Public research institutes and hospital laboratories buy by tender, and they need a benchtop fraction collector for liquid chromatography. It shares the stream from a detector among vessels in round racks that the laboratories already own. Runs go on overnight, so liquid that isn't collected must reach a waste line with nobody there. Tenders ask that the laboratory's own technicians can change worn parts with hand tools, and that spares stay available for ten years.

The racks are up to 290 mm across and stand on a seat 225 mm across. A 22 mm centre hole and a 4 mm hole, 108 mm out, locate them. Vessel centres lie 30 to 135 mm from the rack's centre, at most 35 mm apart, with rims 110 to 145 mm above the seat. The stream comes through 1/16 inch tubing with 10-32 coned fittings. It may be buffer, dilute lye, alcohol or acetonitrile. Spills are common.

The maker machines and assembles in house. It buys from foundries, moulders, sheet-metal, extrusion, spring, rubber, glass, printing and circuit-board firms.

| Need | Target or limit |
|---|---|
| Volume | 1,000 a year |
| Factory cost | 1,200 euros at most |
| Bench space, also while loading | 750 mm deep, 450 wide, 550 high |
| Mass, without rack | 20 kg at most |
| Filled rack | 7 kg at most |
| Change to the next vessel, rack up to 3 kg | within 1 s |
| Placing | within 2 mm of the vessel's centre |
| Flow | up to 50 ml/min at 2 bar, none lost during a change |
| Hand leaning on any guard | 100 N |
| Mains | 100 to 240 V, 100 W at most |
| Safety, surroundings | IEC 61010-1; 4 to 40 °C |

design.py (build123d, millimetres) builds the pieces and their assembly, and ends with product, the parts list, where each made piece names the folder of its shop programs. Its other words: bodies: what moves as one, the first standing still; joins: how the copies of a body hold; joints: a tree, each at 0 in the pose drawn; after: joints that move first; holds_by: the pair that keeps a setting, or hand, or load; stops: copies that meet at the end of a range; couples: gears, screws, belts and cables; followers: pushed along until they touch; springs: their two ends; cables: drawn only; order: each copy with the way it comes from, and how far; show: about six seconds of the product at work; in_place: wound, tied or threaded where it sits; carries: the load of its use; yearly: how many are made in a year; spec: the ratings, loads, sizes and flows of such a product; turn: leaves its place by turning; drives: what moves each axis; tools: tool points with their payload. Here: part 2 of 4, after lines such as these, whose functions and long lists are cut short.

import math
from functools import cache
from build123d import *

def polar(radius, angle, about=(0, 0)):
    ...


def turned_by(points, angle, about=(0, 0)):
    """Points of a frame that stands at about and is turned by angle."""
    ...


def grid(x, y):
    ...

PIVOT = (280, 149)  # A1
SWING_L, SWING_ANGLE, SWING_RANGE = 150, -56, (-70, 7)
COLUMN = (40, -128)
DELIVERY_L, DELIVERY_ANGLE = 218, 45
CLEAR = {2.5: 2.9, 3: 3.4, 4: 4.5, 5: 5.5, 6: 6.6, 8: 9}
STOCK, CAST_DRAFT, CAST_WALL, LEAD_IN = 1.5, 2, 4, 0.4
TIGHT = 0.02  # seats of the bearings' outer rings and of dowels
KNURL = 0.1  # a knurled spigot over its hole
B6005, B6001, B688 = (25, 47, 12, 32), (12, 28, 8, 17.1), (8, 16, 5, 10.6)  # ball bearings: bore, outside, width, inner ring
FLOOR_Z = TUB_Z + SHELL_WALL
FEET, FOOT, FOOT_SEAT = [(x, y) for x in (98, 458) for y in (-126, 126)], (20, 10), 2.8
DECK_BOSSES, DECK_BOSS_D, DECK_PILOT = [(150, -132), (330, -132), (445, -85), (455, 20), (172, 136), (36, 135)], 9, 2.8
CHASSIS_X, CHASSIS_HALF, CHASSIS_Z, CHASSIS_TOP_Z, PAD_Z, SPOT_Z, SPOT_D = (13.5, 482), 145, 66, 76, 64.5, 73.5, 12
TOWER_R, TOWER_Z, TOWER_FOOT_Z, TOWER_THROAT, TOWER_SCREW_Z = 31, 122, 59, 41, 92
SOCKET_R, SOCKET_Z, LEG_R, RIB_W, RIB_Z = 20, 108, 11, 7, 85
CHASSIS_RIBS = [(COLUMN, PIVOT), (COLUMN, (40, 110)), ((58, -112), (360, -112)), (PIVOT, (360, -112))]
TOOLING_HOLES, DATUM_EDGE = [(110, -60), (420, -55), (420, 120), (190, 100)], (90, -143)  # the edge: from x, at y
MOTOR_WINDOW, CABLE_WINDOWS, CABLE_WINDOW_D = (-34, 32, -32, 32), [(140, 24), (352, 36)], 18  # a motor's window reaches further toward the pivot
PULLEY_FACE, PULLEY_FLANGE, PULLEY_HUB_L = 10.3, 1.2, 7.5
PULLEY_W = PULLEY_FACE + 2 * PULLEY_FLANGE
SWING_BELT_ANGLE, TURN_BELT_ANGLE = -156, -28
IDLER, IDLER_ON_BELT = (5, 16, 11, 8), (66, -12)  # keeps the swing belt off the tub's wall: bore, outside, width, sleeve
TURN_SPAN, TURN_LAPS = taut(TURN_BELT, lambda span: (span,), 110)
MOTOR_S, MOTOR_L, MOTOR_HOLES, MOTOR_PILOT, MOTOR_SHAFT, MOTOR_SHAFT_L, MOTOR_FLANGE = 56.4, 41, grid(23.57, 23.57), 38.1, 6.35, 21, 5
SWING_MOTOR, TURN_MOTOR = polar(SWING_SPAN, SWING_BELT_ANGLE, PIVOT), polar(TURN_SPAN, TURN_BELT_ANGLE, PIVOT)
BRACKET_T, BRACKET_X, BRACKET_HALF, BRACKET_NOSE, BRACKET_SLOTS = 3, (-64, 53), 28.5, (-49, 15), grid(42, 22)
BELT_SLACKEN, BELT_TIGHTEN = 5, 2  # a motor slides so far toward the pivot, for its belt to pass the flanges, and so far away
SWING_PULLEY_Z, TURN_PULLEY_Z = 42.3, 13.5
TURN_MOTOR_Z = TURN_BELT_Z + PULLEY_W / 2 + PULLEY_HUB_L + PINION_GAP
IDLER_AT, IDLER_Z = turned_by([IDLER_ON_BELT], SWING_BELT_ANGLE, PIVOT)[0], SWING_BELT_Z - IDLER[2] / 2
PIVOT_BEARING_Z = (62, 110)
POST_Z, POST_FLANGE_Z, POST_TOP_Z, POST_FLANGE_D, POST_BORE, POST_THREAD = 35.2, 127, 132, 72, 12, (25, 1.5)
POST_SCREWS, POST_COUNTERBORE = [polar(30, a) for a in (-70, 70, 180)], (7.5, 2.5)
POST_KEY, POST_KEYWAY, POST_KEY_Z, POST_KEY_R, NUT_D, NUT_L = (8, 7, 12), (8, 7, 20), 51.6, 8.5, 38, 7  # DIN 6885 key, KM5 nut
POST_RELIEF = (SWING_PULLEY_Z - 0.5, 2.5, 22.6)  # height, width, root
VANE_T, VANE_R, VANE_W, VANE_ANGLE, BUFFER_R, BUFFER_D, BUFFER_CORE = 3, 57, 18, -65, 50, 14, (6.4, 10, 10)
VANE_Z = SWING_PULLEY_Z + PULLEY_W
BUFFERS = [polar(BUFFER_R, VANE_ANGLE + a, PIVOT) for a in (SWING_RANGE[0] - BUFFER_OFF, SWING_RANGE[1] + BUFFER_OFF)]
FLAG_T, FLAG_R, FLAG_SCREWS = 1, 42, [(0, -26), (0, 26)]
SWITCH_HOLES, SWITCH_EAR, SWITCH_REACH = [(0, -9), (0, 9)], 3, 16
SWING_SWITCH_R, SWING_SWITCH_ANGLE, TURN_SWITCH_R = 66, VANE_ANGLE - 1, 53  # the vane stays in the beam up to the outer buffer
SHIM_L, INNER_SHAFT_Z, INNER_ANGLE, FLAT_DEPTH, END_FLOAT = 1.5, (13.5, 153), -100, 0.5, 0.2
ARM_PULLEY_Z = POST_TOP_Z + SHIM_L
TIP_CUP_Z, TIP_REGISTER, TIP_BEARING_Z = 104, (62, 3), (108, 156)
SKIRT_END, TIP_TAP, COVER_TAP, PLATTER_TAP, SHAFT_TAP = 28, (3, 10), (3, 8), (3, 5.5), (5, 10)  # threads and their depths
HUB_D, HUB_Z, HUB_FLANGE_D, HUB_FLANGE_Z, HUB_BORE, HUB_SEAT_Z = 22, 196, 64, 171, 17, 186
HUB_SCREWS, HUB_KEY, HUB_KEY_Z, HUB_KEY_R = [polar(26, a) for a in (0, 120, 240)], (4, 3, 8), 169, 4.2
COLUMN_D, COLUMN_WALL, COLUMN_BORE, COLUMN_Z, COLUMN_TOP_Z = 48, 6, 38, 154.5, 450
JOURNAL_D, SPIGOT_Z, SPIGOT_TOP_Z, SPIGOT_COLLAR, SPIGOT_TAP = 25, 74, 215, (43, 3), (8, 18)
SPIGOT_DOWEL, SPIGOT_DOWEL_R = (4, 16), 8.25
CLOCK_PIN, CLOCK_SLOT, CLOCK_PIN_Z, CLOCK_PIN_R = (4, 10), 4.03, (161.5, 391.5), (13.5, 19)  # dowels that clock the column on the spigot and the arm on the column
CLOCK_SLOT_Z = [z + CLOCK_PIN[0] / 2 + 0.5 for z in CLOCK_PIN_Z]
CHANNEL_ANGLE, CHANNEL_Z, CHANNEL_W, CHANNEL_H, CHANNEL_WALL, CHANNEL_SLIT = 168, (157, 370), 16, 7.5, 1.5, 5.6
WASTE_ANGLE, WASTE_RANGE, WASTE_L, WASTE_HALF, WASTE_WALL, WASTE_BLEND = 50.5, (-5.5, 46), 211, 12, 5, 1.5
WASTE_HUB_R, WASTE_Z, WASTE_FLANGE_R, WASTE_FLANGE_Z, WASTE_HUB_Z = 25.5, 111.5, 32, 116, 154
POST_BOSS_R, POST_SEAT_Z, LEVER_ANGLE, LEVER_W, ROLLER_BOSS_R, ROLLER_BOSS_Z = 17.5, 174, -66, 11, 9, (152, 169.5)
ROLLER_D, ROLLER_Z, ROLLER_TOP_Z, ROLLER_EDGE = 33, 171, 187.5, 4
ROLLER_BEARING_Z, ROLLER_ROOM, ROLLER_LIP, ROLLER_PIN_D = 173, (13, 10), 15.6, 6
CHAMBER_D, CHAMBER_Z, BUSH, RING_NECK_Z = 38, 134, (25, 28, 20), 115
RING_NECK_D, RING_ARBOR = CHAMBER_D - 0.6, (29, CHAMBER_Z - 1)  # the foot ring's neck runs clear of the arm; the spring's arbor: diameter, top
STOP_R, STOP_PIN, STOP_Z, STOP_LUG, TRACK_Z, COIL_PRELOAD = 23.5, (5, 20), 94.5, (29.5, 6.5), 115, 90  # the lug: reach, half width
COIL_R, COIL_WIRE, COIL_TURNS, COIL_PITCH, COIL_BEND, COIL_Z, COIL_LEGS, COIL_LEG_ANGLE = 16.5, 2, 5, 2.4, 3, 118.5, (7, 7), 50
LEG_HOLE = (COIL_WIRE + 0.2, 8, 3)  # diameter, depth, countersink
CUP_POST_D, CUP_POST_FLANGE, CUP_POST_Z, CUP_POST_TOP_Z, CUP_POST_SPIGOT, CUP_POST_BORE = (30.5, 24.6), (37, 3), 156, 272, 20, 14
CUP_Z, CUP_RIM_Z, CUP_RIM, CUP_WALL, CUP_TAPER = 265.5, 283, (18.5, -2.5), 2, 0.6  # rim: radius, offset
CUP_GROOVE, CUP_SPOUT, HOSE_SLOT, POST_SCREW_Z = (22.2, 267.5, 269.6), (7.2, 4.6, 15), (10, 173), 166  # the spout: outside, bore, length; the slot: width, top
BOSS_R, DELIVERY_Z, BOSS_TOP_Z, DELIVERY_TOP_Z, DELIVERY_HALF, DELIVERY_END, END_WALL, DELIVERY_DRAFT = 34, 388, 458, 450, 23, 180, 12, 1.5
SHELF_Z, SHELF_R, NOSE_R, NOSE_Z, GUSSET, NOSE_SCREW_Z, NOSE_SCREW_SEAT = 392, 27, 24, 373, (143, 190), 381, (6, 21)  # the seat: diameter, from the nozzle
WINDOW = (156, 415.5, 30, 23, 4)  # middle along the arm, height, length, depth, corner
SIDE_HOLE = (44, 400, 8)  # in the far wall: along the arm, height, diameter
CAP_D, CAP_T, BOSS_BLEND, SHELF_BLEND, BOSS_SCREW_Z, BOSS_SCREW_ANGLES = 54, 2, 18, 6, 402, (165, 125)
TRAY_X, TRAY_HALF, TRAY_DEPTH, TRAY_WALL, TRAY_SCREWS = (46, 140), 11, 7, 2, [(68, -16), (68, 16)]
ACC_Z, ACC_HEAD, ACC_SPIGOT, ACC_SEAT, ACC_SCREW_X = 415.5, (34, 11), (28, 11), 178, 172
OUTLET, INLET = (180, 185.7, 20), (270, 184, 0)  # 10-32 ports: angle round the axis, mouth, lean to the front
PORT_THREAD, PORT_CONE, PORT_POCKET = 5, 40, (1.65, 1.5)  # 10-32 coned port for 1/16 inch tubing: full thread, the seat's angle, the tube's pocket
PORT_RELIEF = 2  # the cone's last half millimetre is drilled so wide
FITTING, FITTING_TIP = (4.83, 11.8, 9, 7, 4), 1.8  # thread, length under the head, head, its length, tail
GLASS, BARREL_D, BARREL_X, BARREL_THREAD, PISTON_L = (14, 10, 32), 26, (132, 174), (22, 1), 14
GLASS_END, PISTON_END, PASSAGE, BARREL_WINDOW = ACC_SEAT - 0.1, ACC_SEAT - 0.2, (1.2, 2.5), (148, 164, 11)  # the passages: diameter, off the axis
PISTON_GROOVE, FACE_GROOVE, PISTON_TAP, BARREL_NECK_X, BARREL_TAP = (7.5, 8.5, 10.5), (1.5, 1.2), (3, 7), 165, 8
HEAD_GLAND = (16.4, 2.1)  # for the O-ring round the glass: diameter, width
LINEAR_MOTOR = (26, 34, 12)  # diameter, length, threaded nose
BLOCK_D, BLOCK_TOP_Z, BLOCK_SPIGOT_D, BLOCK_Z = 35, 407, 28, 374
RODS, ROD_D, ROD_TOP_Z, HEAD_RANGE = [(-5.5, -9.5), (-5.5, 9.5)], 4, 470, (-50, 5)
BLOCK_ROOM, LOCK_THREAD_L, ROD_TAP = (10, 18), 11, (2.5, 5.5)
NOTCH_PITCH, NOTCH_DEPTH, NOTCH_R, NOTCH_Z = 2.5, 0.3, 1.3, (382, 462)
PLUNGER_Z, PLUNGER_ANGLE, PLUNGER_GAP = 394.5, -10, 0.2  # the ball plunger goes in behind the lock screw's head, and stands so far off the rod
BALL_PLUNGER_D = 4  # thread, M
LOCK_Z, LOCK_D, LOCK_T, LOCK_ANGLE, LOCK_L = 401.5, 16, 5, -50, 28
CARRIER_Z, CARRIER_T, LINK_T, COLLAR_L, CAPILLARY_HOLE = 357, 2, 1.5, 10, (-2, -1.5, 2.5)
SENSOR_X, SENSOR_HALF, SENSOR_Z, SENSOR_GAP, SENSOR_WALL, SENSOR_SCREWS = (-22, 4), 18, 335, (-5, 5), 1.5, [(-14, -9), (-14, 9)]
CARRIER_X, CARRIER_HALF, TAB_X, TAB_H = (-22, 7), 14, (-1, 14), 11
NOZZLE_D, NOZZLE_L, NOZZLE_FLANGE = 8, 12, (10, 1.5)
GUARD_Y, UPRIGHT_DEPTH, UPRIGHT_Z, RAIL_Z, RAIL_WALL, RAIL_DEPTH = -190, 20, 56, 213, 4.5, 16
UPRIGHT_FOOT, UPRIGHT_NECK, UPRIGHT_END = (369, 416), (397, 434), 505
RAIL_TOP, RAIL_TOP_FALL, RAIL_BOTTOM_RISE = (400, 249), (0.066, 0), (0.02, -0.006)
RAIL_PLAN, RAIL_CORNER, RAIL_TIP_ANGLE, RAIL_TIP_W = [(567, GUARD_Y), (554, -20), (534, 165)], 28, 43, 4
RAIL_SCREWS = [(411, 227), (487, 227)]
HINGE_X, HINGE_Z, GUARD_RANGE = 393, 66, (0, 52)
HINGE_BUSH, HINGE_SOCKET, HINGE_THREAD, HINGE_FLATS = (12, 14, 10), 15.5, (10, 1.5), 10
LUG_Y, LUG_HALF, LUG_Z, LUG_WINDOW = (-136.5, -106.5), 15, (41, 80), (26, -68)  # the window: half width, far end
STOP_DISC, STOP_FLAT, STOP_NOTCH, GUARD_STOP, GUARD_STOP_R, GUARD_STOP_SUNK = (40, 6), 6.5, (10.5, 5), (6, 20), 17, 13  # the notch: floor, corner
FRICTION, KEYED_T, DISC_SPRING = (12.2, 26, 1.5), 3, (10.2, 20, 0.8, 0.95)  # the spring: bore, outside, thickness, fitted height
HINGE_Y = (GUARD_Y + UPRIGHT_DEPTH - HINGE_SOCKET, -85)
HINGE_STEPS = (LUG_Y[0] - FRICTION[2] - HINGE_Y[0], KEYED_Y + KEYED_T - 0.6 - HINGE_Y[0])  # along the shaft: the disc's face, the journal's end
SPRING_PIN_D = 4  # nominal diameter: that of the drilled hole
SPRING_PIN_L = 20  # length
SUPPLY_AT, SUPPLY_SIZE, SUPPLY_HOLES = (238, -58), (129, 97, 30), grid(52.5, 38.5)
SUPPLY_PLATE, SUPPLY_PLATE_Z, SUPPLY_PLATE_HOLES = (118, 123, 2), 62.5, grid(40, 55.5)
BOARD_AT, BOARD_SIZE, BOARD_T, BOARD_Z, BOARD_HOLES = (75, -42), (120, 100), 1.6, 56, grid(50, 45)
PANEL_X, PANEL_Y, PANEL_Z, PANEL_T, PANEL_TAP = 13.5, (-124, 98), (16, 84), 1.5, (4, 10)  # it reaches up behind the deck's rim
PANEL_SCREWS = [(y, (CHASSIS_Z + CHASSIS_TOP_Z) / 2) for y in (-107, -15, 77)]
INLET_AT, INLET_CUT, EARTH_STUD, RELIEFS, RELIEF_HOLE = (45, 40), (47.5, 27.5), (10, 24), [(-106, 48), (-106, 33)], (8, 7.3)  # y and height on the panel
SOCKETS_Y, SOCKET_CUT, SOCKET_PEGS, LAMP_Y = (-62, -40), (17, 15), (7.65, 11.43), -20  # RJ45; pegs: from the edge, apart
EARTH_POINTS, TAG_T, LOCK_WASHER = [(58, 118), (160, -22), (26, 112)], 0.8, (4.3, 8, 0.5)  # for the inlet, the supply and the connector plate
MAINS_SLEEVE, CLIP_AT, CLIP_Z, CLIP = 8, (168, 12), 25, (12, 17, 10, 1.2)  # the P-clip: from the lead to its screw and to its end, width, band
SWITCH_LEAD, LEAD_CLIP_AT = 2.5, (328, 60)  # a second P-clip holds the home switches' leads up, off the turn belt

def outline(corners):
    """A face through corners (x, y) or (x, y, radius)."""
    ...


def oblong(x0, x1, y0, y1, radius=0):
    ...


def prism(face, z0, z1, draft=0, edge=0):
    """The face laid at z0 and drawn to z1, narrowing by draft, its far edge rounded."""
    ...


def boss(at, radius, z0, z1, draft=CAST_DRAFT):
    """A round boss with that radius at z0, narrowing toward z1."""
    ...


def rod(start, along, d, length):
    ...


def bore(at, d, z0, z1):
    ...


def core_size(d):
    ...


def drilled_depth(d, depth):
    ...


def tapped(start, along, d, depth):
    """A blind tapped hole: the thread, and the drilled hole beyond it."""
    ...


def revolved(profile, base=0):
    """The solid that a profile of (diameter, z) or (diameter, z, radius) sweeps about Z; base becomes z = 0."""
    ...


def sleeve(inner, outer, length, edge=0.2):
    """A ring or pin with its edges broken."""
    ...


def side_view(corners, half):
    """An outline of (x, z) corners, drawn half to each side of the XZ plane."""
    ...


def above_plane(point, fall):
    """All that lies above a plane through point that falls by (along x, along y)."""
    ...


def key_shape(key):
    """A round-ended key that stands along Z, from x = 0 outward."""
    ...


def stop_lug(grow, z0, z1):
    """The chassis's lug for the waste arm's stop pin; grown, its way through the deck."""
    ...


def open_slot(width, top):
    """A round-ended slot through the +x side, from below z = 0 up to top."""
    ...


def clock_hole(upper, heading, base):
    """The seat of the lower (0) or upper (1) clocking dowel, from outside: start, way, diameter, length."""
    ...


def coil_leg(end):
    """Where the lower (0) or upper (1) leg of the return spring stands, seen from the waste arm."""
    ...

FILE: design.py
def make_foot_ring():
    """Thrust ring of the waste arm, anchor and arbor of its spring. The stop pin, pressed through it into the arm's track, keeps the spring wound; in the chassis it keeps the ring from turning."""
    arbor, top = RING_ARBOR
    with BuildPart() as ring:
        add(revolved([(JOURNAL_D + 0.1, SOCKET_Z), (2 * WASTE_FLANGE_R + 1, SOCKET_Z), (2 * WASTE_FLANGE_R + 1, WASTE_Z - 0.5), (2 * WASTE_FLANGE_R, WASTE_Z), (RING_NECK_D, WASTE_Z),
                      (RING_NECK_D, RING_NECK_Z - 0.3), (RING_NECK_D - 0.6, RING_NECK_Z), (arbor, RING_NECK_Z), (arbor, top - 0.6), (arbor - 1.2, top), (JOURNAL_D + 0.1, top)], SOCKET_Z))
        add([bore(polar(STOP_R, -WASTE_ANGLE), STOP_PIN[0] - 0.1, 0, 20), bore(coil_leg(0), LEG_HOLE[0], 0, RING_NECK_Z - SOCKET_Z)], mode=Mode.SUBTRACT)
    return ring.part


def cup_post_blank():
    (low, high), (flange, thick), spigot = CUP_POST_D, CUP_POST_FLANGE, CUP_POST_SPIGOT - 0.04
    tip = high - 2 * (CUP_POST_TOP_Z - 0.6 - CUP_Z) * math.tan(math.radians(CUP_TAPER))
    return revolved([(spigot - 1, CUP_POST_Z), (spigot, CUP_POST_Z + 0.5), (spigot, POST_SEAT_Z), (flange, POST_SEAT_Z), (flange, POST_SEAT_Z + thick, 1.5), (low, POST_SEAT_Z + thick), (high, CUP_Z),
                     (tip, CUP_POST_TOP_Z - 0.6), (high - 1.2, CUP_POST_TOP_Z), (CUP_POST_BORE, CUP_POST_TOP_Z), (CUP_POST_BORE, CUP_POST_Z)], CUP_POST_Z)


def make_cup_post():
    """The waste hose runs down its bore and out through the slot into the arm; no waste touches it."""
    (root, low, high), outside = CUP_GROOVE, CUP_POST_D[0]
    with BuildPart() as post:
        add(cup_post_blank())
        add(revolved([(root, low), (outside, low), (outside, high), (root, high)], CUP_POST_Z), mode=Mode.SUBTRACT)  # the cup's O-ring
        add(Rot(0, 0, 180) * open_slot(HOSE_SLOT[0], HOSE_SLOT[1] - CUP_POST_Z), mode=Mode.SUBTRACT)
        add(flat(CUP_POST_SPIGOT, POST_SCREW_Z - CUP_POST_Z), mode=Mode.SUBTRACT)
    return post.part


def funnel(neck, z0, wall, z1):
    """A cone that leans toward the rear as it opens, with a short upright lip."""
    (radius, shift), lip = CUP_RIM, CUP_RIM_Z - CUP_Z - 1.5
    rings = [(0, z0, neck), (shift, lip, radius - wall), (shift, z1, radius - wall + 0.05)]
    return Solid.make_loft([Wire.make_circle(r, Plane((x, 0, z))) for x, z, r in rings], ruled=True)


def cup_parts():
    """The cup's outside, its mouth, and its socket round the spout for the hose; z = 0 is the socket's edge."""
    neck, rim, grip = CUP_POST_TOP_Z - CUP_Z, CUP_RIM_Z - CUP_Z, CUP_POST_D[1] + 0.15
    collar, (wide, way, long) = grip / 2 + CUP_WALL, CUP_SPOUT
    spout = boss((0, 0), wide / 2, neck, neck - long, 1.5)
    outside = funnel(collar - 0.3, neck + 1.5, 0, rim) + boss((0, 0), collar + 0.2, neck + 3, 0, 1.5) + spout
    mouth = funnel(collar - CUP_WALL - 0.5, neck + CUP_WALL, CUP_WALL - 0.3, rim + 1) + boss((0, 0), way / 2, neck + 3, neck - long, 0.6)
    return outside, mouth, boss((0, 0), grip / 2 + 0.01, -1, neck, CUP_TAPER) - spout


def make_waste_cup():
    outside, mouth, socket = cup_parts()
    with BuildPart() as cup:
        add(outside)
        add([mouth, socket], mode=Mode.SUBTRACT)
    return cup.part


def make_roller():
    """Its bearing is pressed in behind a lip."""
    top, seat, (room, deep) = ROLLER_BEARING_Z + B688[2], B688[1] - 0.08, ROLLER_ROOM
    with BuildPart() as roller:
        add(revolved([(B688[1] + 0.6, ROLLER_Z), (ROLLER_D, ROLLER_Z, ROLLER_EDGE), (ROLLER_D, ROLLER_TOP_Z, ROLLER_EDGE), (0, ROLLER_TOP_Z), (0, ROLLER_Z + deep), (room, ROLLER_Z + deep),
                      (room, top), (seat, top), (seat, ROLLER_BEARING_Z), (ROLLER_LIP, ROLLER_BEARING_Z), (ROLLER_LIP, ROLLER_Z + 1)], ROLLER_Z))
    return roller.part


def make_roller_pin():
    seat, d = ROLLER_BEARING_Z - ROLLER_BOSS_Z[1], ROLLER_PIN_D + 0.03
    with BuildPart() as pin:
        add(revolved([(0, -14), (d - 0.6, -14), (d, -13), (d, 0), (10, 0), (10, seat), (B688[0] + 0.005, seat), (B688[0] + 0.005, seat + B688[2] + 0.2), (B688[0] - 0.6, seat + B688[2] + 0.7), (0, seat + B688[2] + 0.7)]))
    return pin.part


# ======== Delivery arm: origin on the column's axis, x toward the nozzle
def delivery_plan():
    """The beam flows out of the boss."""
    with BuildSketch() as plan:
        add(oblong(0, DELIVERY_END, -DELIVERY_HALF, DELIVERY_HALF, 6))
        Circle(BOSS_R + 0.2)
        fillet([v for v in plan.vertices() if 0 < v.X < BOSS_R], BOSS_BLEND)
    return plan.face()


def shelf_blend():
    """The end face sweeps into the shelf."""
    x, z, r = DELIVERY_END - 0.3, SHELF_Z - 0.5, SHELF_BLEND
    sweep = side_view([(x - 8, z - 2), (x + r + 0.5, z - 2), (x + r + 0.5, z), (x, z, r), (x - 0.2, z + r + 1), (x - 8, z + r + 1)], 30)
    return sweep & prism(oblong(x - 12, x + 12, 0.3 - DELIVERY_HALF, DELIVERY_HALF - 0.3), DELIVERY_Z, z + r + 2, DELIVERY_DRAFT)


@cache
def delivery_outside():
    """As cast: the die parts at the beam's underside."""
    z = DELIVERY_Z
    with BuildPart() as arm:
        add(revolved([(0, z), (2 * BOSS_R + 1, z), (2 * BOSS_R - 2, BOSS_TOP_Z, 2.5), (0, BOSS_TOP_Z)]))
        add(prism(delivery_plan(), z, DELIVERY_TOP_Z, DELIVERY_DRAFT, 4))
        add(prism(oblong(DELIVERY_END - 12, DELIVERY_L, -DELIVERY_HALF + 0.02, DELIVERY_HALF - 0.02), z, SHELF_Z - 0.5, DELIVERY_DRAFT, 1.5))
        add(shelf_blend())
        add(revolved([(0, z), (2 * SHELF_R, z), (2 * SHELF_R - 0.4, SHELF_Z, 1.2), (0, SHELF_Z)]).moved(Location((DELIVERY_L, 0))))
        keel = prism(oblong(GUSSET[0] - 5, DELIVERY_L, -DELIVERY_HALF + 0.02, DELIVERY_HALF - 0.02), z, NOSE_Z - 1, 3)
        add(keel & side_view([(GUSSET[0], z), (GUSSET[0], z + 1), (260, z + 1), (260, NOSE_Z + 0.5), (GUSSET[1], NOSE_Z + 2.5, 30)], 40))
        add(revolved([(0, NOSE_Z), (2 * NOSE_R - 1, NOSE_Z, 1.5), (2 * NOSE_R, z), (0, z)]).moved(Location((DELIVERY_L, 0))))
    return arm.part


@cache
def delivery_inside():
    z, half = DELIVERY_Z, DELIVERY_HALF - CAST_WALL + 0.6
    with BuildPart() as room:
        add(prism(oblong(BOSS_R - 3, DELIVERY_END - END_WALL, -half, half, 5), NOSE_Z - 5, DELIVERY_TOP_Z - CAST_WALL, DELIVERY_DRAFT, 2))
        for x, y in TRAY_SCREWS:
            add(prism(oblong(x - 5.5, x + 5.5, *sorted((y - math.copysign(5.5, y), y + math.copysign(14, y))), 5), DELIVERY_TOP_Z, z, 1.2) & side_view([(0, z), (200, z), (200, 460), (0, 460)], 40), mode=Mode.SUBTRACT)
        add(revolved([(0, z - 5), (COLUMN_D - 2.5, z - 5), (COLUMN_D - 6.5, COLUMN_TOP_Z - STOCK, 1.5), (COLUMN_BORE - 3, COLUMN_TOP_Z - STOCK), (COLUMN_BORE - 4, BOSS_TOP_Z + 1), (0, BOSS_TOP_Z + 1)]))
        add(boss((DELIVERY_L, 0), BLOCK_SPIGOT_D / 2 - 1, NOSE_Z - 1, SHELF_Z + 1))
    return room.part


def delivery_window(side):
    x, z, long, high, corner = WINDOW
    return Pos(0, side * (DELIVERY_HALF + 1), z) * Rot(90 * side, 0, 0) * prism(oblong(x - long / 2 - 0.2, x + long / 2 + 0.2, -high / 2 - 0.2, high / 2 + 0.2, corner), 0, 7, 3)


def make_delivery_arm():
    nose, up = (DELIVERY_L, 0), (0, 0, 1)
    with BuildPart() as arm:
        add(delivery_outside())
        add([delivery_inside(), delivery_window(1), delivery_window(-1)], mode=Mode.SUBTRACT)
        add([bore((0, 0), COLUMN_D, 380, COLUMN_TOP_Z), bore((0, 0), COLUMN_BORE, 380, 470), bore((0, 0), CAP_D, BOSS_TOP_Z - CAP_T, 470)], mode=Mode.SUBTRACT)
        add([bore(nose, BLOCK_SPIGOT_D, 360, 400), bore(nose, BLOCK_D + 1, SHELF_Z - 1, 400)], mode=Mode.SUBTRACT)
        add([rod((DELIVERY_END + 1, 0, ACC_Z), (-1, 0, 0), ACC_SPIGOT[0], END_WALL + 4), rod((ACC_SEAT, 0, ACC_Z), (1, 0, 0), ACC_HEAD[0] + 1, 5)], mode=Mode.SUBTRACT)
        add([tapped((*at, DELIVERY_Z), up, *COVER_TAP) for at in TRAY_SCREWS], mode=Mode.SUBTRACT)
        add(prism(oblong(0, BOSS_R, -CLOCK_SLOT / 2, CLOCK_SLOT / 2), DELIVERY_Z, CLOCK_SLOT_Z[1]), mode=Mode.SUBTRACT)  # for the column's dowel
        add([rod((*polar(20, a), BOSS_SCREW_Z), (*polar(1, a), 0), 5, 16) for a in BOSS_SCREW_ANGLES], mode=Mode.SUBTRACT)
        add([bore((ACC_SCREW_X, 0), 4, ACC_Z - 10, DELIVERY_Z), bore((ACC_SCREW_X, 0), 5, SHELF_Z, 370), rod((SIDE_HOLE[0], 10, SIDE_HOLE[1]), (0, 1, 0), SIDE_HOLE[2], 20)], mode=Mode.SUBTRACT)
        add([rod((DELIVERY_L + start, 0, NOSE_SCREW_Z), (1, 0, 0), d, 16) for d, start in ((3, 10), NOSE_SCREW_SEAT)], mode=Mode.SUBTRACT)
    return arm.part


def tray_body(wall):
    """The cover under the delivery arm; z = 0 is the arm's underside."""
    x0, x1 = TRAY_X
    return prism(oblong(x0 + wall, x1 - wall, wall - TRAY_HALF, TRAY_HALF - wall, 7 - wall), wall / 2, wall - TRAY_DEPTH, 3, 4.5 - wall)


def tray_outside():
    x0, x1 = TRAY_X
    with BuildPart() as tray:
        add([tray_body(0), prism(oblong(x0 + 12, x1, 1.5 - DELIVERY_HALF, DELIVERY_HALF - 1.5, 3), 0, -TRAY_WALL * 0.75, 3)])
    return tray.part


def tray_inside():
    x0, x1 = TRAY_X
    ways = [prism(oblong(x - 7, x + 7, -4.5, 4.5, 2), 1, -TRAY_DEPTH - 1, 3) for x in (x0 + 2, x1 - 2)]  # for the cables
    with BuildPart() as room:
        add([tray_body(TRAY_WALL), *ways, *[bore(at, CLEAR[3], 1, -3) for at in TRAY_SCREWS]])
    return room.part


def make_arm_cover():
    with BuildPart() as tray:
        add(tray_outside())
        add(tray_inside(), mode=Mode.SUBTRACT)
    return tray.part


# ======== Guard. The upright lies on its ribbed side: x as in the base, y is height, z points outward
def upright_plans(wall):
    """Outlines of the leg, and of the knee with the stub that lies in the rail."""
    (f0, f1), (n0, n1), lean = UPRIGHT_FOOT, UPRIGHT_NECK, (UPRIGHT_NECK[0] - UPRIGHT_FOOT[0]) / (RAIL_Z - UPRIGHT_Z)
    top = lambda x: RAIL_TOP[1] - RAIL_TOP_FALL[0] * (x - RAIL_TOP[0]) - RAIL_WALL - 0.6 - wall
    under = RAIL_Z + RAIL_WALL + 2 + wall
    leg = [(f0 + wall, UPRIGHT_Z + wall, 5 - wall / 2), (f1 - wall, UPRIGHT_Z + wall, 5 - wall / 2), (n1 - wall, RAIL_Z - 0.3 - wall, 3), (n0 + wall, RAIL_Z - 0.3 - wall, 3)]
    knee = [(n0 - 12 * lean + wall + 0.5, RAIL_Z - 12, 3), (n1 - 2 - wall, RAIL_Z - 12, 3), (n1 - 1 - wall, under, 1), (UPRIGHT_END - wall, under, 3), (UPRIGHT_END - wall, top(UPRIGHT_END), 3), (n0 + 32 * lean + wall + 0.5, top(n0), 3)]
    return outline(leg), outline(knee)


@cache
def upright_outside():
    leg, knee = upright_plans(0)
    with BuildPart() as upright:
        add([prism(leg, 0, UPRIGHT_DEPTH, CAST_DRAFT, 1.5), prism(knee, 0, UPRIGHT_DEPTH - RAIL_WALL, CAST_DRAFT)])
    return upright.part


@cache
def upright_inside():
    leg, knee = upright_plans(CAST_WALL)
    (f0, f1), (n0, n1), deep = UPRIGHT_FOOT, UPRIGHT_NECK, UPRIGHT_DEPTH - CAST_WALL
    rib = lambda a, b: prism(outline([*turned_by(grid(math.dist(a, b) / 2, 2)[:2] + grid(math.dist(a, b) / 2, 2)[:1:-1], math.degrees(math.atan2(b[1] - a[1], b[0] - a[0])), ((a[0] + b[0]) / 2, (a[1] + b[1]) / 2))]), deep + 1, 2, CAST_DRAFT)
    with BuildPart() as room:
        add([prism(leg, 0, deep, 3), prism(knee, 0, deep - RAIL_WALL, 3)])
        add([rib((f0 + (f1 - f0) * k, UPRIGHT_Z), (n0 + 6 + (n1 - n0) * k, RAIL_TOP[1])) for k in (0.35, 0.65)], mode=Mode.SUBTRACT)
        add([rib((x, RAIL_Z), (x, RAIL_TOP[1])) for x in range(n1 + 4, RAIL_SCREWS[1][0] - 10, 12)], mode=Mode.SUBTRACT)
        add([prism(oblong(x - back, x + 6, y - 6, y + 16, 5), deep + 1, 1, CAST_DRAFT) for (x, y), back in zip(RAIL_SCREWS, (15, 6))], mode=Mode.SUBTRACT)  # screw bosses
        add(prism(oblong(HINGE_X - 13, HINGE_X + 13, UPRIGHT_Z - 4, HINGE_Z + 14, 5), deep + 1, -1, CAST_DRAFT), mode=Mode.SUBTRACT)  # boss for the shaft
    return room.part


def make_guard_upright():
    with BuildPart() as upright:
        add(upright_outside())
        add(upright_inside(), mode=Mode.SUBTRACT)
        add([bore((HINGE_X, HINGE_Z), HINGE_BUSH[0], 0, HINGE_SOCKET), rod((HINGE_X, UPRIGHT_Z - 1, HINGE_SOCKET / 2), (0, 1, 0), SPRING_PIN_D, SPRING_PIN_L + 1.5)], mode=Mode.SUBTRACT)
        add([bore(at, 5, 0, UPRIGHT_DEPTH) for at in RAIL_SCREWS], mode=Mode.SUBTRACT)
    return upright.part


def rail_plan(inset):
    """All that lies inside the rail's outer face, less inset."""
    corner, middle, tip = [(x - inset, y) for x, y in RAIL_PLAN]
    rear = (UPRIGHT_NECK[0] - 20, GUARD_Y + inset)
    with BuildSketch() as plan:
        with BuildLine():
            ThreePointArc((corner[0], rear[1]), middle, tip)
            Polyline(tip, (rear[0], tip[1]), rear, (corner[0], rear[1]))
        make_face()
        fillet(plan.vertices().sort_by_distance((*corner, 0))[0], RAIL_CORNER - inset)
    return plan.face()


@cache
def rail_body(wall):
    """The rail filled toward the inside; with wall, its hollow. It leaves the die along the diagonal."""
    (x, top), (tip_x, tip_y) = RAIL_TOP, RAIL_PLAN[2]
    with BuildPart() as rail:
        add(prism(rail_plan(wall), 200, 260))
        add(above_plane((x, GUARD_Y, top - wall), RAIL_TOP_FALL), mode=Mode.SUBTRACT)
        add(above_plane((x, GUARD_Y, RAIL_Z + wall), [-v for v in RAIL_BOTTOM_RISE]), mode=Mode.INTERSECT)
        fillet([e for e in rail.edges() if e.bounding_box().size.Z < 12 and e.center().X > UPRIGHT_NECK[0] and e.center().Y < tip_y - 1], 1 if wall else 2.5)
        # the tip's wall is slanted to let the core out
        add(Pos(tip_x - RAIL_DEPTH + RAIL_TIP_W, tip_y) * Rot(0, 0, RAIL_TIP_ANGLE) * prism(oblong(-wall, 40, -60, 20), 190, 270), mode=Mode.SUBTRACT)
    return rail.part


def rail_blank():
    n0, n1 = UPRIGHT_NECK
    with BuildPart() as rail:
        add(rail_body(0))
        add([rail_body(RAIL_WALL), prism(rail_plan(RAIL_DEPTH), 190, 270)], mode=Mode.SUBTRACT)
        add(side_view([(300, 200), (n0 - 1.5, 200), (n0 + 9, 260), (300, 260)], 300), mode=Mode.SUBTRACT)
        add(prism(oblong(350, n1 + 1, GUARD_Y + RAIL_WALL, GUARD_Y + 30), 200, RAIL_Z + 8), mode=Mode.SUBTRACT)  # way of the upright's knee
    return rail.part


def make_guard_rail():
    with BuildPart() as rail:
        add(rail_blank())
        with Locations(*[Plane((x, GUARD_Y, z), z_dir=(0, -1, 0)) for x, z in RAIL_SCREWS]):
            CounterSinkHole(CLEAR[5] / 2, 5.2, depth=RAIL_WALL + 1, counter_sink_angle=90)
    return rail.part


def stop_notch(inset=0):
    """Corners of the notch in the stop disc; each flank touches the stop pin at one end of the guard's range."""
    half, aside = math.radians(GUARD_RANGE[1] - GUARD_RANGE[0]) / 2, GUARD_STOP[0] / 2 - inset
    reach = (STOP_DISC[0] / 2 + 7, (STOP_NOTCH[0] + inset + aside * math.sin(half)) / math.cos(half))
    return turned_by([(x, -aside) for x in reach], -GUARD_RANGE[1]) + turned_by([(x, aside) for x in reach[::-1]], -GUARD_RANGE[0])

def hinge_shaft_blank():
    """z runs inward from the end that is pressed into the upright."""
    (disc, thick), (thread, _), (start, end), (face, shoulder) = STOP_DISC, HINGE_THREAD, HINGE_Y, HINGE_STEPS
    seat, journal = HINGE_BUSH[0] + 0.03, HINGE_BUSH[0] - 0.03
    return revolved([(0, 0), (seat - 1.2, 0), (seat, 0.6), (seat, face - thick), (disc, face - thick), (disc, face), (journal, face), (journal, shoulder - LEAD_IN), (journal - 0.8, shoulder),
                     (thread, shoulder), (thread, end - start - 1), (thread - 2, end - start), (0, end - start)])


def make_hinge_shaft():
    """x points down; the notch in its disc ends the guard's fold both ways."""
    (face, shoulder), (a, b, c, d) = HINGE_STEPS, stop_notch()
    with BuildPart() as shaft:
        add(hinge_shaft_blank())
        add(prism(outline([a, (*b, STOP_NOTCH[1]), (*c, STOP_NOTCH[1]), d]), face, face - STOP_DISC[1]), mode=Mode.SUBTRACT)
        add(prism(oblong(-30, -STOP_FLAT, -30, 30), face, face - STOP_DISC[1]), mode=Mode.SUBTRACT)  # lets the disc pass under the deck's edge
        add([prism(oblong(-9, 9, *sorted((side * HINGE_FLATS / 2, side * 9))), shoulder - KEYED_T, shoulder) for side in (-1, 1)], mode=Mode.SUBTRACT)
        add(rod((-9, 0, HINGE_SOCKET / 2), (1, 0, 0), SPRING_PIN_D, 18), mode=Mode.SUBTRACT)
    return shaft.part


def make_keyed_washer():
    """Turns with the shaft, so that the springs and the nut don't rub."""
    with BuildPart() as washer:
        with BuildSketch():
            Circle(FRICTION[1] / 2)
            add(Circle(HINGE_BUSH[0] / 2 + 0.1, mode=Mode.PRIVATE) & oblong(-9, 9, -HINGE_FLATS / 2 - 0.1, HINGE_FLATS / 2 + 0.1), mode=Mode.SUBTRACT)
        extrude(amount=KEYED_T)
    return washer.part


# ======== Chassis
def about_motor(points, swing):
    return turned_by(points, SWING_BELT_ANGLE, SWING_MOTOR) if swing else turned_by(points, TURN_BELT_ANGLE, TURN_MOTOR)


SWING_SWITCH_AT, TURN_SWITCH_X = polar(SWING_SWITCH_R, SWING_SWITCH_ANGLE, PIVOT), TURN_SWITCH_R - TURN_SPAN
SWING_SWITCH_SCREWS = turned_by(SWITCH_HOLES, SWING_SWITCH_ANGLE, SWING_SWITCH_AT)
SUPPLY_SCREWS, PLATE_SCREWS, BOARD_SCREWS = turned_by(SUPPLY_HOLES, 0, SUPPLY_AT), turned_by(SUPPLY_PLATE_HOLES, 0, SUPPLY_AT), turned_by(BOARD_HOLES, 0, BOARD_AT)
STOP_AT, SPIGOT_DOWEL_AT = polar(STOP_R, 0, COLUMN), polar(SPIGOT_DOWEL_R, 0, COLUMN)
# Pads and legs under the plate: places, radius, height of the milled face, thread, its depth (0: through)
CHASSIS_PADS = [
    (about_motor(BRACKET_SLOTS, True) + EARTH_POINTS + [LEAD_CLIP_AT], 7, PAD_Z, 4, 0),
    (BUFFERS, 7.5, PAD_Z, 6, 0),
    (SWING_SWITCH_SCREWS, 6, PAD_Z, 3, 8),
    (PLATE_SCREWS, 6, SUPPLY_PLATE_Z, 4, 9.2),
    (BOARD_SCREWS, 4.5, BOARD_Z, 3, 8),
    ([IDLER_AT], 7, IDLER_Z + IDLER[2] + 1, 5, 11),
    (about_motor(BRACKET_SLOTS, False), 7, TURN_MOTOR_Z, 4, 11),
    ([CLIP_AT], 7, CLIP_Z, 4, 11),
    (FEET, LEG_R, FLOOR_Z, 4, 15),
    (DECK_BOSSES, 7, PAD_Z, None, 0),
    ([COLUMN], 13, PAD_Z, None, 0),
    ([PIVOT], TOWER_R, TOWER_FOOT_Z, None, 0),
]
CHASSIS_HOLES = [(DECK_BOSSES, 4.5), ([COLUMN], CLEAR[8])]  # the deck grows more with warmth than the chassis


@cache
def chassis_casting():
    """As cast, with its stock; the flask parts at the plate's underside."""
    z, (y0, y1), (wide, far) = CHASSIS_Z, LUG_Y, LUG_WINDOW
    with BuildPart() as casting:
        add(prism(oblong(*CHASSIS_X, -CHASSIS_HALF, CHASSIS_HALF, 16), z, CHASSIS_TOP_Z, CAST_DRAFT))
        add([boss(PIVOT, TOWER_R + 1, z, TOWER_Z + STOCK, 1.5), boss(COLUMN, SOCKET_R + 0.5, z, SOCKET_Z + STOCK, 1.2), stop_lug(0, z, SOCKET_Z + STOCK)])
        for a, b in CHASSIS_RIBS:
            heading = math.degrees(math.atan2(b[1] - a[1], b[0] - a[0]))
            add(Pos(*a) * Rot(0, 0, heading) * prism(oblong(0, math.dist(a, b), -RIB_W / 2 - 0.5, RIB_W / 2 + 0.5, 3), CHASSIS_TOP_Z - 1, RIB_Z, 3))
        add([boss(at, radius, z, face - STOCK, 1.5) for places, radius, face, *_ in CHASSIS_PADS for at in places])
        for at, angle in ((SWING_MOTOR, SWING_BELT_ANGLE), (TURN_MOTOR, TURN_BELT_ANGLE)):
            add(Pos(*at) * Rot(0, 0, angle) * prism(oblong(*MOTOR_WINDOW, 6), CHASSIS_TOP_Z + 1, z - 1, 3), mode=Mode.SUBTRACT)
        add([boss(at, CABLE_WINDOW_D / 2, CHASSIS_TOP_Z + 1, z - 1, 3) for at in CABLE_WINDOWS], mode=Mode.SUBTRACT)
        add(Pos(*PIVOT) * revolved([(0, 50), (TOWER_THROAT - 2, 50), (TOWER_THROAT - 3.5, z), (B6005[1] - 4.5, TOWER_Z + 3), (0, TOWER_Z + 3)]), mode=Mode.SUBTRACT)
        # lug of the guard's hinge, with room at both of its faces
        add([prism(oblong(HINGE_X - wide, HINGE_X + wide, *span, 4), CHASSIS_TOP_Z + 1, z - 1, 3) for span in ((y0 - 20, y0 + 1.5), (y1 - 1.5, far))], mode=Mode.SUBTRACT)
        add([prism(oblong(HINGE_X - LUG_HALF, HINGE_X + LUG_HALF, y0 - 2.5, y1 + 2.5, 2), z, end, 1.5) for end in LUG_Z])
    return casting.part


def make_chassis():
    inward, lug = (0, 1, 0), (HINGE_X - LUG_HALF - 1, HINGE_X + LUG_HALF + 1)
    with BuildPart() as chassis:
        add(chassis_casting())
        add([bore(at, 2 * radius + 1, face, face - 3) for places, radius, face, *_ in CHASSIS_PADS for at in places], mode=Mode.SUBTRACT)
        add([bore(PIVOT, 70, TOWER_Z, 130), bore(COLUMN, 70, SOCKET_Z, 120)], mode=Mode.SUBTRACT)
        add([bore(PIVOT, B6005[1] - TIGHT, PIVOT_BEARING_Z[0], 130), bore(PIVOT, TOWER_THROAT, 50, 130), bore(COLUMN, JOURNAL_D, SPIGOT_Z, 120)], mode=Mode.SUBTRACT)
        add([Pos(*at, z) * revolved([(0, -LEAD_IN), (d, -LEAD_IN), (d + 2 * LEAD_IN + 2, 1), (0, 1)]) for at, d, z in ((PIVOT, B6005[1] - TIGHT, TOWER_Z), (COLUMN, JOURNAL_D, SOCKET_Z))], mode=Mode.SUBTRACT)
        add([bore(STOP_AT, STOP_PIN[0] + TIGHT, STOP_Z - 1, 120), bore(SPIGOT_DOWEL_AT, SPIGOT_DOWEL[0] - TIGHT, 60, 80), rod((*PIVOT, TOWER_SCREW_Z), (1, 0, 0), 5, 40)], mode=Mode.SUBTRACT)
        add([bore((DATUM_EDGE[0], DATUM_EDGE[1] - 8), 16, 60, 80), prism(oblong(DATUM_EDGE[0], 500, DATUM_EDGE[1] - 16, DATUM_EDGE[1]), 60, 80)], mode=Mode.SUBTRACT)
        add([prism(oblong(0, PANEL_X + PANEL_T, -160, 160), 60, 80), *[tapped((PANEL_X + PANEL_T, *at), (1, 0, 0), *PANEL_TAP) for at in PANEL_SCREWS]], mode=Mode.SUBTRACT)  # face for the connector plate
        add([prism(oblong(*lug, *span), LUG_Z[0] - 1, LUG_Z[1] + 1) for span in ((LUG_Y[0] - 5, LUG_Y[0]), (LUG_Y[1], LUG_Y[1] + 5))], mode=Mode.SUBTRACT)
        add([rod((HINGE_X, LUG_Y[0], HINGE_Z), inward, HINGE_BUSH[1], LUG_Y[1] - LUG_Y[0]), rod((HINGE_X, LUG_Y[0], HINGE_Z - GUARD_STOP_R), inward, GUARD_STOP[0] - TIGHT, GUARD_STOP_SUNK + 1)], mode=Mode.SUBTRACT)
        add([bore(at, SPOT_D, SPOT_Z, 80) for at in DECK_BOSSES], mode=Mode.SUBTRACT)
        add([bore(at, d, 60, 80) for places, d in [*CHASSIS_HOLES, (TOOLING_HOLES, CLEAR[5])] for at in places], mode=Mode.SUBTRACT)
        add([tapped((*at, face), (0, 0, 1), d, depth) if depth else bore(at, d, face, CHASSIS_TOP_Z + 1) for places, _, face, d, depth in CHASSIS_PADS if d for at in places], mode=Mode.SUBTRACT)
    return chassis.part


def make_motor_bracket():
    """x points away from the pivot; the slots tension the belt."""
    with BuildPart() as bracket:
        with BuildSketch():
            side = [(BRACKET_X[0], BRACKET_NOSE[1]), (BRACKET_NOSE[0], BRACKET_HALF), (BRACKET_X[1], BRACKET_HALF)]
            add(outline([(x, y, 4) for x, y in side] + [(x, -y, 4) for x, y in reversed(side)]))
            Circle(MOTOR_PILOT / 2 + 0.1, mode=Mode.SUBTRACT)
            with Locations([(x + (BELT_SLACKEN - BELT_TIGHTEN) / 2, y) for x, y in BRACKET_SLOTS]):
                SlotCenterToCenter(BELT_SLACKEN + BELT_TIGHTEN, CLEAR[4], mode=Mode.SUBTRACT)
            with Locations(MOTOR_HOLES):
                Circle(CLEAR[4] / 2, mode=Mode.SUBTRACT)
        extrude(amount=BRACKET_T)
        add([bore((TURN_SWITCH_X, y), 3, 0, BRACKET_T) for _, y in SWITCH_HOLES], mode=Mode.SUBTRACT)
    return bracket.part


# ======== Pivot and shafts
def make_pivot_post():
    d, seat, low, small = POST_THREAD[0], B6005[0] + 0.005, PIVOT_BEARING_Z[0], B688[1] - TIGHT / 2
    relief, width, root = POST_RELIEF
    with BuildPart() as post:
        add(revolved([(small + 0.8, POST_Z), (d - 2, POST_Z), (d, POST_Z + 1), (d, relief), (root, relief), (root, relief + width), (d - 0.04, relief + width), (d - 0.04, low - 1), (seat, low - 0.5), (seat, TOWER_Z), (31, TOWER_Z),
                      (31, POST_FLANGE_Z), (POST_FLANGE_D - 0.04, POST_FLANGE_Z), (POST_FLANGE_D - 0.04, POST_TOP_Z - LEAD_IN), (POST_FLANGE_D - 0.84, POST_TOP_Z), (small + 0.8, POST_TOP_Z), (small, POST_TOP_Z - LEAD_IN),
                      (small, POST_TOP_Z - B688[2]), (POST_BORE, POST_TOP_Z - B688[2]), (POST_BORE, POST_Z + B688[2]), (small, POST_Z + B688[2]), (small, POST_Z + LEAD_IN)], POST_Z))
        add(Pos(POST_KEY_R, 0, POST_KEY_Z - POST_Z) * key_shape(POST_KEYWAY), mode=Mode.SUBTRACT)
        add([bore(at, 4, POST_FLANGE_Z - POST_Z, 100) for at in POST_SCREWS], mode=Mode.SUBTRACT)
    return post.part


def make_outer_spacer():
    return sleeve(42, B6005[1] - 0.2, PIVOT_BEARING_Z[1] - PIVOT_BEARING_Z[0] - B6005[2])


def make_inner_spacer():
    return sleeve(B6005[0] + 0.2, 31, PIVOT_BEARING_Z[1] - PIVOT_BEARING_Z[0] - B6005[2])


def make_pulley_spacer():
    return sleeve(B6005[0] + 0.2, 31, PIVOT_BEARING_Z[0] - VANE_Z - VANE_T)


def make_platter_spacer():
    return sleeve(B6001[0] + 0.1, 16.5, TIP_BEARING_Z[1] - ARM_PULLEY_Z - PULLEY_HUB_L - PULLEY_W)


def make_swing_vane():
    """Home flag and stop arm of the swing, keyed to the post."""
    with BuildPart() as vane:
        with BuildSketch():
            Circle(21)
            add(Rot(0, 0, VANE_ANGLE - SWING_ANGLE) * oblong(0, VANE_R, -VANE_W / 2, VANE_W / 2, 1.5))
            Circle(B6005[0] / 2 + 0.1, mode=Mode.SUBTRACT)
            add(oblong(0, POST_KEY_R + POST_KEY[1] + 0.3, -POST_KEY[0] / 2 - 0.1, POST_KEY[0] / 2 + 0.1), mode=Mode.SUBTRACT)
        extrude(amount=VANE_T)
    return vane.part


def make_index_flag():
    with BuildPart() as flag:
        with BuildSketch():
            Circle(32)
            add(oblong(0, FLAG_R - 0.2, -3, 3, 1))
            Circle(21, mode=Mode.SUBTRACT)
            with Locations(FLAG_SCREWS):
                Circle(CLEAR[3] / 2, mode=Mode.SUBTRACT)
        extrude(amount=FLAG_T)
    return flag.part


def flat(d, z):
    """The flat on a shaft for a set screw at z."""
    return prism(oblong(d / 2 - FLAT_DEPTH, d, -d, d), z - 3, z + 3)


def make_inner_shaft():
    (low, high), d, waist = INNER_SHAFT_Z, B688[0], (POST_Z + B688[2] + END_FLOAT, POST_TOP_Z - B688[2])
    with BuildPart() as shaft:
        add(revolved([(0, low), (d - 0.8, low), (d, low + LEAD_IN), (d, waist[0]), (10, waist[0]), (10, waist[1]), (d, waist[1]), (d, high - LEAD_IN), (d - 0.8, high), (0, high)], low))
        add([flat(d, z - low + PULLEY_HUB_L / 2) for z in (TURN_PULLEY_Z, ARM_PULLEY_Z)], mode=Mode.SUBTRACT)
    return shaft.part


def make_platter_shaft():
    low, d, top = TIP_BEARING_Z[0], B6001[0], HUB_SEAT_Z - 0.5
    neck = TIP_BEARING_Z[1] + B6001[2]
    with BuildPart() as shaft:
        add(revolved([(0, low), (d - 0.8, low), (d + 0.004, low + LEAD_IN), (d + 0.004, low + B6001[2]), (16.5, low + B6001[2]), (16.5, ARM_PULLEY_Z), (d, ARM_PULLEY_Z), (d, neck), (d - 0.03, neck + 0.5), (d - 0.03, top - LEAD_IN), (d - 0.83, top), (0, top)], low))
        add([flat(d, ARM_PULLEY_Z - low + PULLEY_HUB_L / 2), Pos(HUB_KEY_R, 0, HUB_KEY_Z - low) * key_shape(HUB_KEY), tapped((0, 0, top - low), (0, 0, -1), *SHAFT_TAP)], mode=Mode.SUBTRACT)
    return shaft.part


def make_column_spigot():
    (collar, thick), journal, plug, (dowel, long) = SPIGOT_COLLAR, JOURNAL_D - 0.03, COLUMN_BORE - 0.04, SPIGOT_DOWEL
    with BuildPart() as spigot:
        add(revolved([(0, SPIGOT_Z), (journal - 1.6, SPIGOT_Z), (journal, SPIGOT_Z + 0.8), (journal, COLUMN_Z), (collar, COLUMN_Z), (collar, COLUMN_Z + thick), (plug, COLUMN_Z + thick),
                      (plug, SPIGOT_TOP_Z - 1), (plug - 2, SPIGOT_TOP_Z), (0, SPIGOT_TOP_Z)], SPIGOT_Z))
        add([tapped((0, 0, 0), (0, 0, 1), *SPIGOT_TAP), bore((SPIGOT_DOWEL_R, 0), dowel + TIGHT, 0, long / 2 + 1), rod(*clock_hole(0, CHANNEL_ANGLE, SPIGOT_Z))], mode=Mode.SUBTRACT)
    return spigot.part


def make_return_spring():
    """Presses the waste arm's roller on the platter; both legs stand along the axis."""
    lead, rise = math.atan(COIL_PITCH / (2 * math.pi * COIL_R)), COIL_TURNS * COIL_PITCH
    reach, drop, way = COIL_BEND * (1 - math.sin(lead)), COIL_BEND * math.cos(lead), Vector(0, math.cos(lead), math.sin(lead))
    low, high = Vector(COIL_R, -reach, -drop), Vector(COIL_R, reach, rise + drop)
    with BuildPart() as spring:
        with BuildLine() as path:
            Line(low - Vector(0, 0, COIL_LEGS[0]), low)
            TangentArc(low, (COIL_R, 0, 0), tangent=(0, 0, 1))
            Helix(COIL_PITCH, rise, COIL_R)
            TangentArc((COIL_R, 0, rise), high, tangent=way)
            Line(high, high + Vector(0, 0, COIL_LEGS[1]))
        with BuildSketch(Plane(low - Vector(0, 0, COIL_LEGS[0]))):
            Circle(COIL_WIRE / 2)
        sweep(path=path.wire())
    return spring.part


# ======== Accumulator: z runs along the delivery arm, x points down
def seat_depth(d):
    """From a port's mouth to where its cone is d across."""
    return drilled_depth(FITTING[0], PORT_THREAD) + (core_size(FITTING[0]) - d) / 2 / math.tan(math.radians(PORT_CONE / 2))


def port_room():
    """A 10-32 coned port, down from z = 0: the thread, the cone that closes the fitting's nose on the tube, and the tube's pocket."""
    d, core, (tube, deep), floor = FITTING[0], core_size(FITTING[0]), PORT_POCKET, seat_depth(PORT_POCKET[0])
    return revolved([(0, 2), (d, 2), (d, -PORT_THREAD), (core, -PORT_THREAD), *[(size, -seat_depth(size)) for size in (core, PORT_RELIEF)], (PORT_RELIEF, -floor), (tube, -floor), (tube, -floor - deep), (0, -floor - deep)])


def port_mouth(angle, x, lean):
    """z points out of a port of the accumulator's head."""
    return Rot(0, 0, angle) * Pos(ACC_HEAD[0] / 2, 0, x - ACC_SEAT) * Rot(0, 90 - lean, 0)


def port_passages(angle, x, lean):
    """The two drillings from a port's seat to the cylinder: start, way, diameter, length."""
    mouth, (d, radius), run = port_mouth(angle, x, lean), PASSAGE, ACC_HEAD[0] / 2 - PASSAGE[1]
    seat, corner = [(mouth * Pos(0, 0, -deep)).position for deep in (seat_depth(PORT_POCKET[0]), run / math.cos(math.radians(lean)))]
    return [(seat, (corner - seat).normalized(), d, (corner - seat).length), (Vector(*polar(radius, angle), 0), Vector(0, 0, 1), FACE_GROOVE[0], corner.Z + 0.8)]


def make_accumulator_head():
    """The barrel's nose shuts the gland of the O-ring round the glass."""
    (d, length), (spigot, deep), (gland, wide), nose = ACC_HEAD, ACC_SPIGOT, HEAD_GLAND, BARREL_X[1]
    back, front, thread = ACC_SEAT - deep, ACC_SEAT + length, BARREL_THREAD[0]
    with BuildPart() as head:
        add(revolved([(thread, back), (spigot - 0.84, back), (spigot - 0.04, back + LEAD_IN), (spigot - 0.04, ACC_SEAT), (d, ACC_SEAT), (d, front - 1.2), (d - 5, front), (0, front), (0, ACC_SEAT),
                      (GLASS[0] + 0.1, ACC_SEAT), (GLASS[0] + 0.1, nose + wide), (gland, nose + wide), (gland, nose + 0.5), (gland + 0.5, nose), (thread + 0.4, nose), (thread + 0.4, nose - 2), (thread, nose - 2)], ACC_SEAT))
        for port in (OUTLET, INLET):
            add([port_mouth(*port) * port_room(), *[rod(*passage) for passage in port_passages(*port)]], mode=Mode.SUBTRACT)
    return head.part


def make_accumulator_barrel():
    (back, front), thread, (first, last, high), glass = BARREL_X, BARREL_THREAD[0], BARREL_WINDOW, GLASS[0] + 0.1
    neck, nose = BARREL_NECK_X, LINEAR_MOTOR[2]
    with BuildPart() as barrel:
        add(revolved([(nose, back), (BARREL_D - 1, back), (BARREL_D, back + 0.5), (BARREL_D, neck), (thread - 1.6, neck), (thread - 1.6, neck + 2), (thread, neck + 2), (thread, front - 0.8), (thread - 1.6, front), (glass, front),
                      (glass, GLASS_END - GLASS[2]), (nose - 1, GLASS_END - GLASS[2]), (nose - 1, back + BARREL_TAP), (nose, back + BARREL_TAP)], back))
        add(side_view([(x, z - back, 3.5) for x, z in ((-high / 2, first), (high / 2, first), (high / 2, last), (-high / 2, last))], 20), mode=Mode.SUBTRACT)
    return barrel.part


def make_piston():
    """The ring groove in its face joins inlet and outlet while it is forward."""
    d, (root, low, high), (wide, deep) = GLASS[1] - 0.1, PISTON_GROOVE, FACE_GROOVE
    with BuildPart() as piston:
        add(revolved([(0, 0), (d - 0.6, 0), (d, 0.3), (d, low), (root, low), (root, high), (d, high), (d, PISTON_L - LEAD_IN), (d - 0.8, PISTON_L), (0, PISTON_L)]))
        add(tapped((0, 0, 0), (0, 0, 1), *PISTON_TAP), mode=Mode.SUBTRACT)
        with BuildSketch(Plane.XY.offset(PISTON_L)):
            Circle(PASSAGE[1] + wide / 2)
            Circle(PASSAGE[1] - wide / 2, mode=Mode.SUBTRACT)
        extrude(amount=-deep, mode=Mode.SUBTRACT)
    return piston.part


# ======== Dispensing head: origin on the nozzle's axis
LOCK_WAY, PLUNGER_WAY = (*polar(1, LOCK_ANGLE), 0), (*polar(1, PLUNGER_ANGLE), 0)
LOCK_TIP = polar(ROD_D / 2, LOCK_ANGLE, RODS[1])


def make_head_block():
    spigot, seat, lock, (room, deep) = BLOCK_SPIGOT_D - 0.04, SHELF_Z - 1, LOCK_Z - BLOCK_Z, BLOCK_ROOM
    with BuildPart() as block:
        add(revolved([(room, BLOCK_Z), (spigot - 0.8, BLOCK_Z), (spigot, BLOCK_Z + LEAD_IN), (spigot, seat), (BLOCK_D, seat), (BLOCK_D, BLOCK_TOP_Z - 0.8), (BLOCK_D - 1.6, BLOCK_TOP_Z), (0, BLOCK_TOP_Z),
                      (0, BLOCK_Z + deep), (room, BLOCK_Z + deep)], BLOCK_Z))
        add([bore(at, ROD_D + 0.05, 0, 40) for at in RODS] + [bore(CAPILLARY_HOLE[:2], CAPILLARY_HOLE[2], 0, 40)], mode=Mode.SUBTRACT)
        add([rod((*RODS[1], lock), LOCK_WAY, 3, 12), rod((*polar(LOCK_THREAD_L, LOCK_ANGLE, RODS[1]), lock), LOCK_WAY, 4, 20)], mode=Mode.SUBTRACT)
        add(rod((*RODS[0], PLUNGER_Z - BLOCK_Z), PLUNGER_WAY, BALL_PLUNGER_D, 22), mode=Mode.SUBTRACT)
    return block.part


def make_guide_rod():
    length = ROD_TOP_Z - CARRIER_Z - CARRIER_T
    with BuildPart() as guide:
        add(sleeve(0, ROD_D, length))
        add([tapped((0, 0, 0), (0, 0, 1), *ROD_TAP), tapped((0, 0, length), (0, 0, -1), *ROD_TAP)], mode=Mode.SUBTRACT)
    return guide.part


def rod_notches():
    return [NOTCH_Z[0] + i * NOTCH_PITCH - CARRIER_Z - CARRIER_T for i in range(round((NOTCH_Z[1] - NOTCH_Z[0]) / NOTCH_PITCH) + 1)]


def make_toothed_rod():
    """The ball plunger clicks into its ring grooves, and holds the head with about 6 N while the lock is open."""
    with BuildPart() as toothed:
        add(make_guide_rod())
        with Locations([(0, 0, z) for z in rod_notches()]):
            Torus(ROD_D / 2 - NOTCH_DEPTH + NOTCH_R, NOTCH_R, mode=Mode.SUBTRACT)
    return toothed.part


def make_rod_link():
    (x, y), eye = RODS[1], (1, 3)
    with BuildPart() as link:
        with BuildSketch() as plan:
            with Locations((x, 0)):
                SlotCenterToCenter(2 * y, 9, rotation=90)
            with Locations(eye):
                Circle(4)
            fillet([v for v in plan.vertices() if abs(math.dist((v.X, v.Y), eye) - 4) < 0.01 and v.X < eye[0]], 1)
            with Locations(eye):
                Circle(1.5, mode=Mode.SUBTRACT)  # guides the capillary
            with Locations(RODS):
                Circle(CLEAR[2.5] / 2, mode=Mode.SUBTRACT)
        extrude(amount=LINK_T)
    return link.part


def bent_corner(radius, thickness):
    """The section of a right-angled bend about the origin, from -y round to +x."""
    with BuildSketch() as corner:
        Circle(radius + thickness)
        Circle(radius, mode=Mode.SUBTRACT)
        add(oblong(0, 20, -20, 0), mode=Mode.INTERSECT)
    return corner.face()


def make_head_carrier():
    t, (x0, x1), half = CARRIER_T, CARRIER_X, CARRIER_HALF
    with BuildPart() as carrier:
        add(prism(outline([(x0, -half, 2), (x1, -half, 2), (x1, half), (TAB_X[0], half), (TAB_X[0], half - 1.5), (x0, half - 1.5, 2)]), 0, t))
        extrude(Plane.YZ.offset(TAB_X[0]) * Pos(half, 2 * t) * bent_corner(t, t), amount=x1 - TAB_X[0], dir=(1, 0, 0))
        extrude(Plane.XZ.offset(-half - t) * outline([(TAB_X[0], 2 * t), (TAB_X[1], 2 * t), (TAB_X[1], TAB_H, 1), (TAB_X[0], TAB_H, 1)]), amount=t, dir=(0, 1, 0))  # finger tab
        add([bore(at, CLEAR[2.5], 0, t) for at in RODS + SENSOR_SCREWS] + [bore((0, 0), NOZZLE_D, 0, t)], mode=Mode.SUBTRACT)
    return carrier.part


def make_nozzle_bush():
    """z = 0 is its port's mouth; the capillary runs on through the seat and ends as the nozzle."""
    (flange, thick), body = NOZZLE_FLANGE, NOZZLE_D + KNURL
    with BuildPart() as bush:
        add(revolved([(0, 0), (flange, 0), (flange, -thick), (body, -thick), (body, -thick - 2 * CARRIER_T), (NOZZLE_D - 0.4, -thick - 2 * CARRIER_T - 1), (NOZZLE_D - 0.4, -NOZZLE_L), (0, -NOZZLE_L)]))
        add([port_room(), bore((0, 0), PORT_POCKET[0], 0, -NOZZLE_L)], mode=Mode.SUBTRACT)
    return bush.part


def sensor_body(wall):
    """The fork about the nozzle; z = 0 is its open top."""
    (x0, x1), half, (root, gap) = SENSOR_X, SENSOR_HALF - wall, SENSOR_GAP
    x0, x1, root, gap, r = x0 + wall, x1 - wall, root - wall, gap + wall, 2.5 - wall
    plan = outline([(x0, -half, r), (x1, -half, r), (x1, -gap, r), (root, -gap, 2), (root, gap, 2), (x1, gap, r), (x1, half, r), (x0, half, r)])
    return prism(plan, 0, SENSOR_Z - CARRIER_Z + wall, 1, 0 if wall else 1)


def sensor_notch():
    """The cable's way out."""
    return Solid.extrude(Plane.XZ.offset(SENSOR_HALF + 1) * outline([(-17.2, 1), (-12.8, 1), (-13.1, -8, 1.5), (-16.9, -8, 1.5)]), (0, 3, 0))


def make_sensor_housing():
    with BuildPart() as housing:
        add(sensor_body(0))
        add([sensor_body(SENSOR_WALL), sensor_notch()], mode=Mode.SUBTRACT)
    return housing.part


# ======== Electrics
def panel_holes():
    """Openings of the connector plate, in (y, height)."""
    socket_z = BOARD_Z - BOARD_T - SOCKET_CUT[1] / 2 + 0.5
    with BuildSketch() as holes:
        with Locations(INLET_AT):
            Rectangle(*INLET_CUT)
        with Locations([(y, socket_z) for y in SOCKETS_Y]):
            RectangleRounded(*SOCKET_CUT, 0.5)
        for y, z in RELIEFS:  # each with a slot, through which a cable comes out with its plug
            add(Pos(y, z) * (Circle(RELIEF_HOLE[0] / 2, mode=Mode.PRIVATE) & oblong(-9, 9, -RELIEF_HOLE[1] / 2, RELIEF_HOLE[1] / 2)))
            add(oblong(PANEL_Y[0] - 1, y, z - 2, z + 2))
        with Locations(PANEL_SCREWS):
            Circle(CLEAR[4] / 2)
        with Locations(EARTH_STUD):
            Circle(2)
        with Locations((LAMP_Y, BOARD_Z - BOARD_T - 2)):
            Circle(2)
    return holes.sketch


def panel_blank():
    with BuildSketch() as blank:
        add(oblong(*PANEL_Y, *PANEL_Z, 3))
        add(panel_holes(), mode=Mode.SUBTRACT)
    return blank.face()


def make_connector_plate():
    """Lies on the chassis's milled edge and shuts the tub's rear notch."""
    with BuildPart() as plate:
        extrude(Plane.YZ.offset(PANEL_X) * panel_blank(), amount=PANEL_T, dir=(1, 0, 0))
    return plate.part
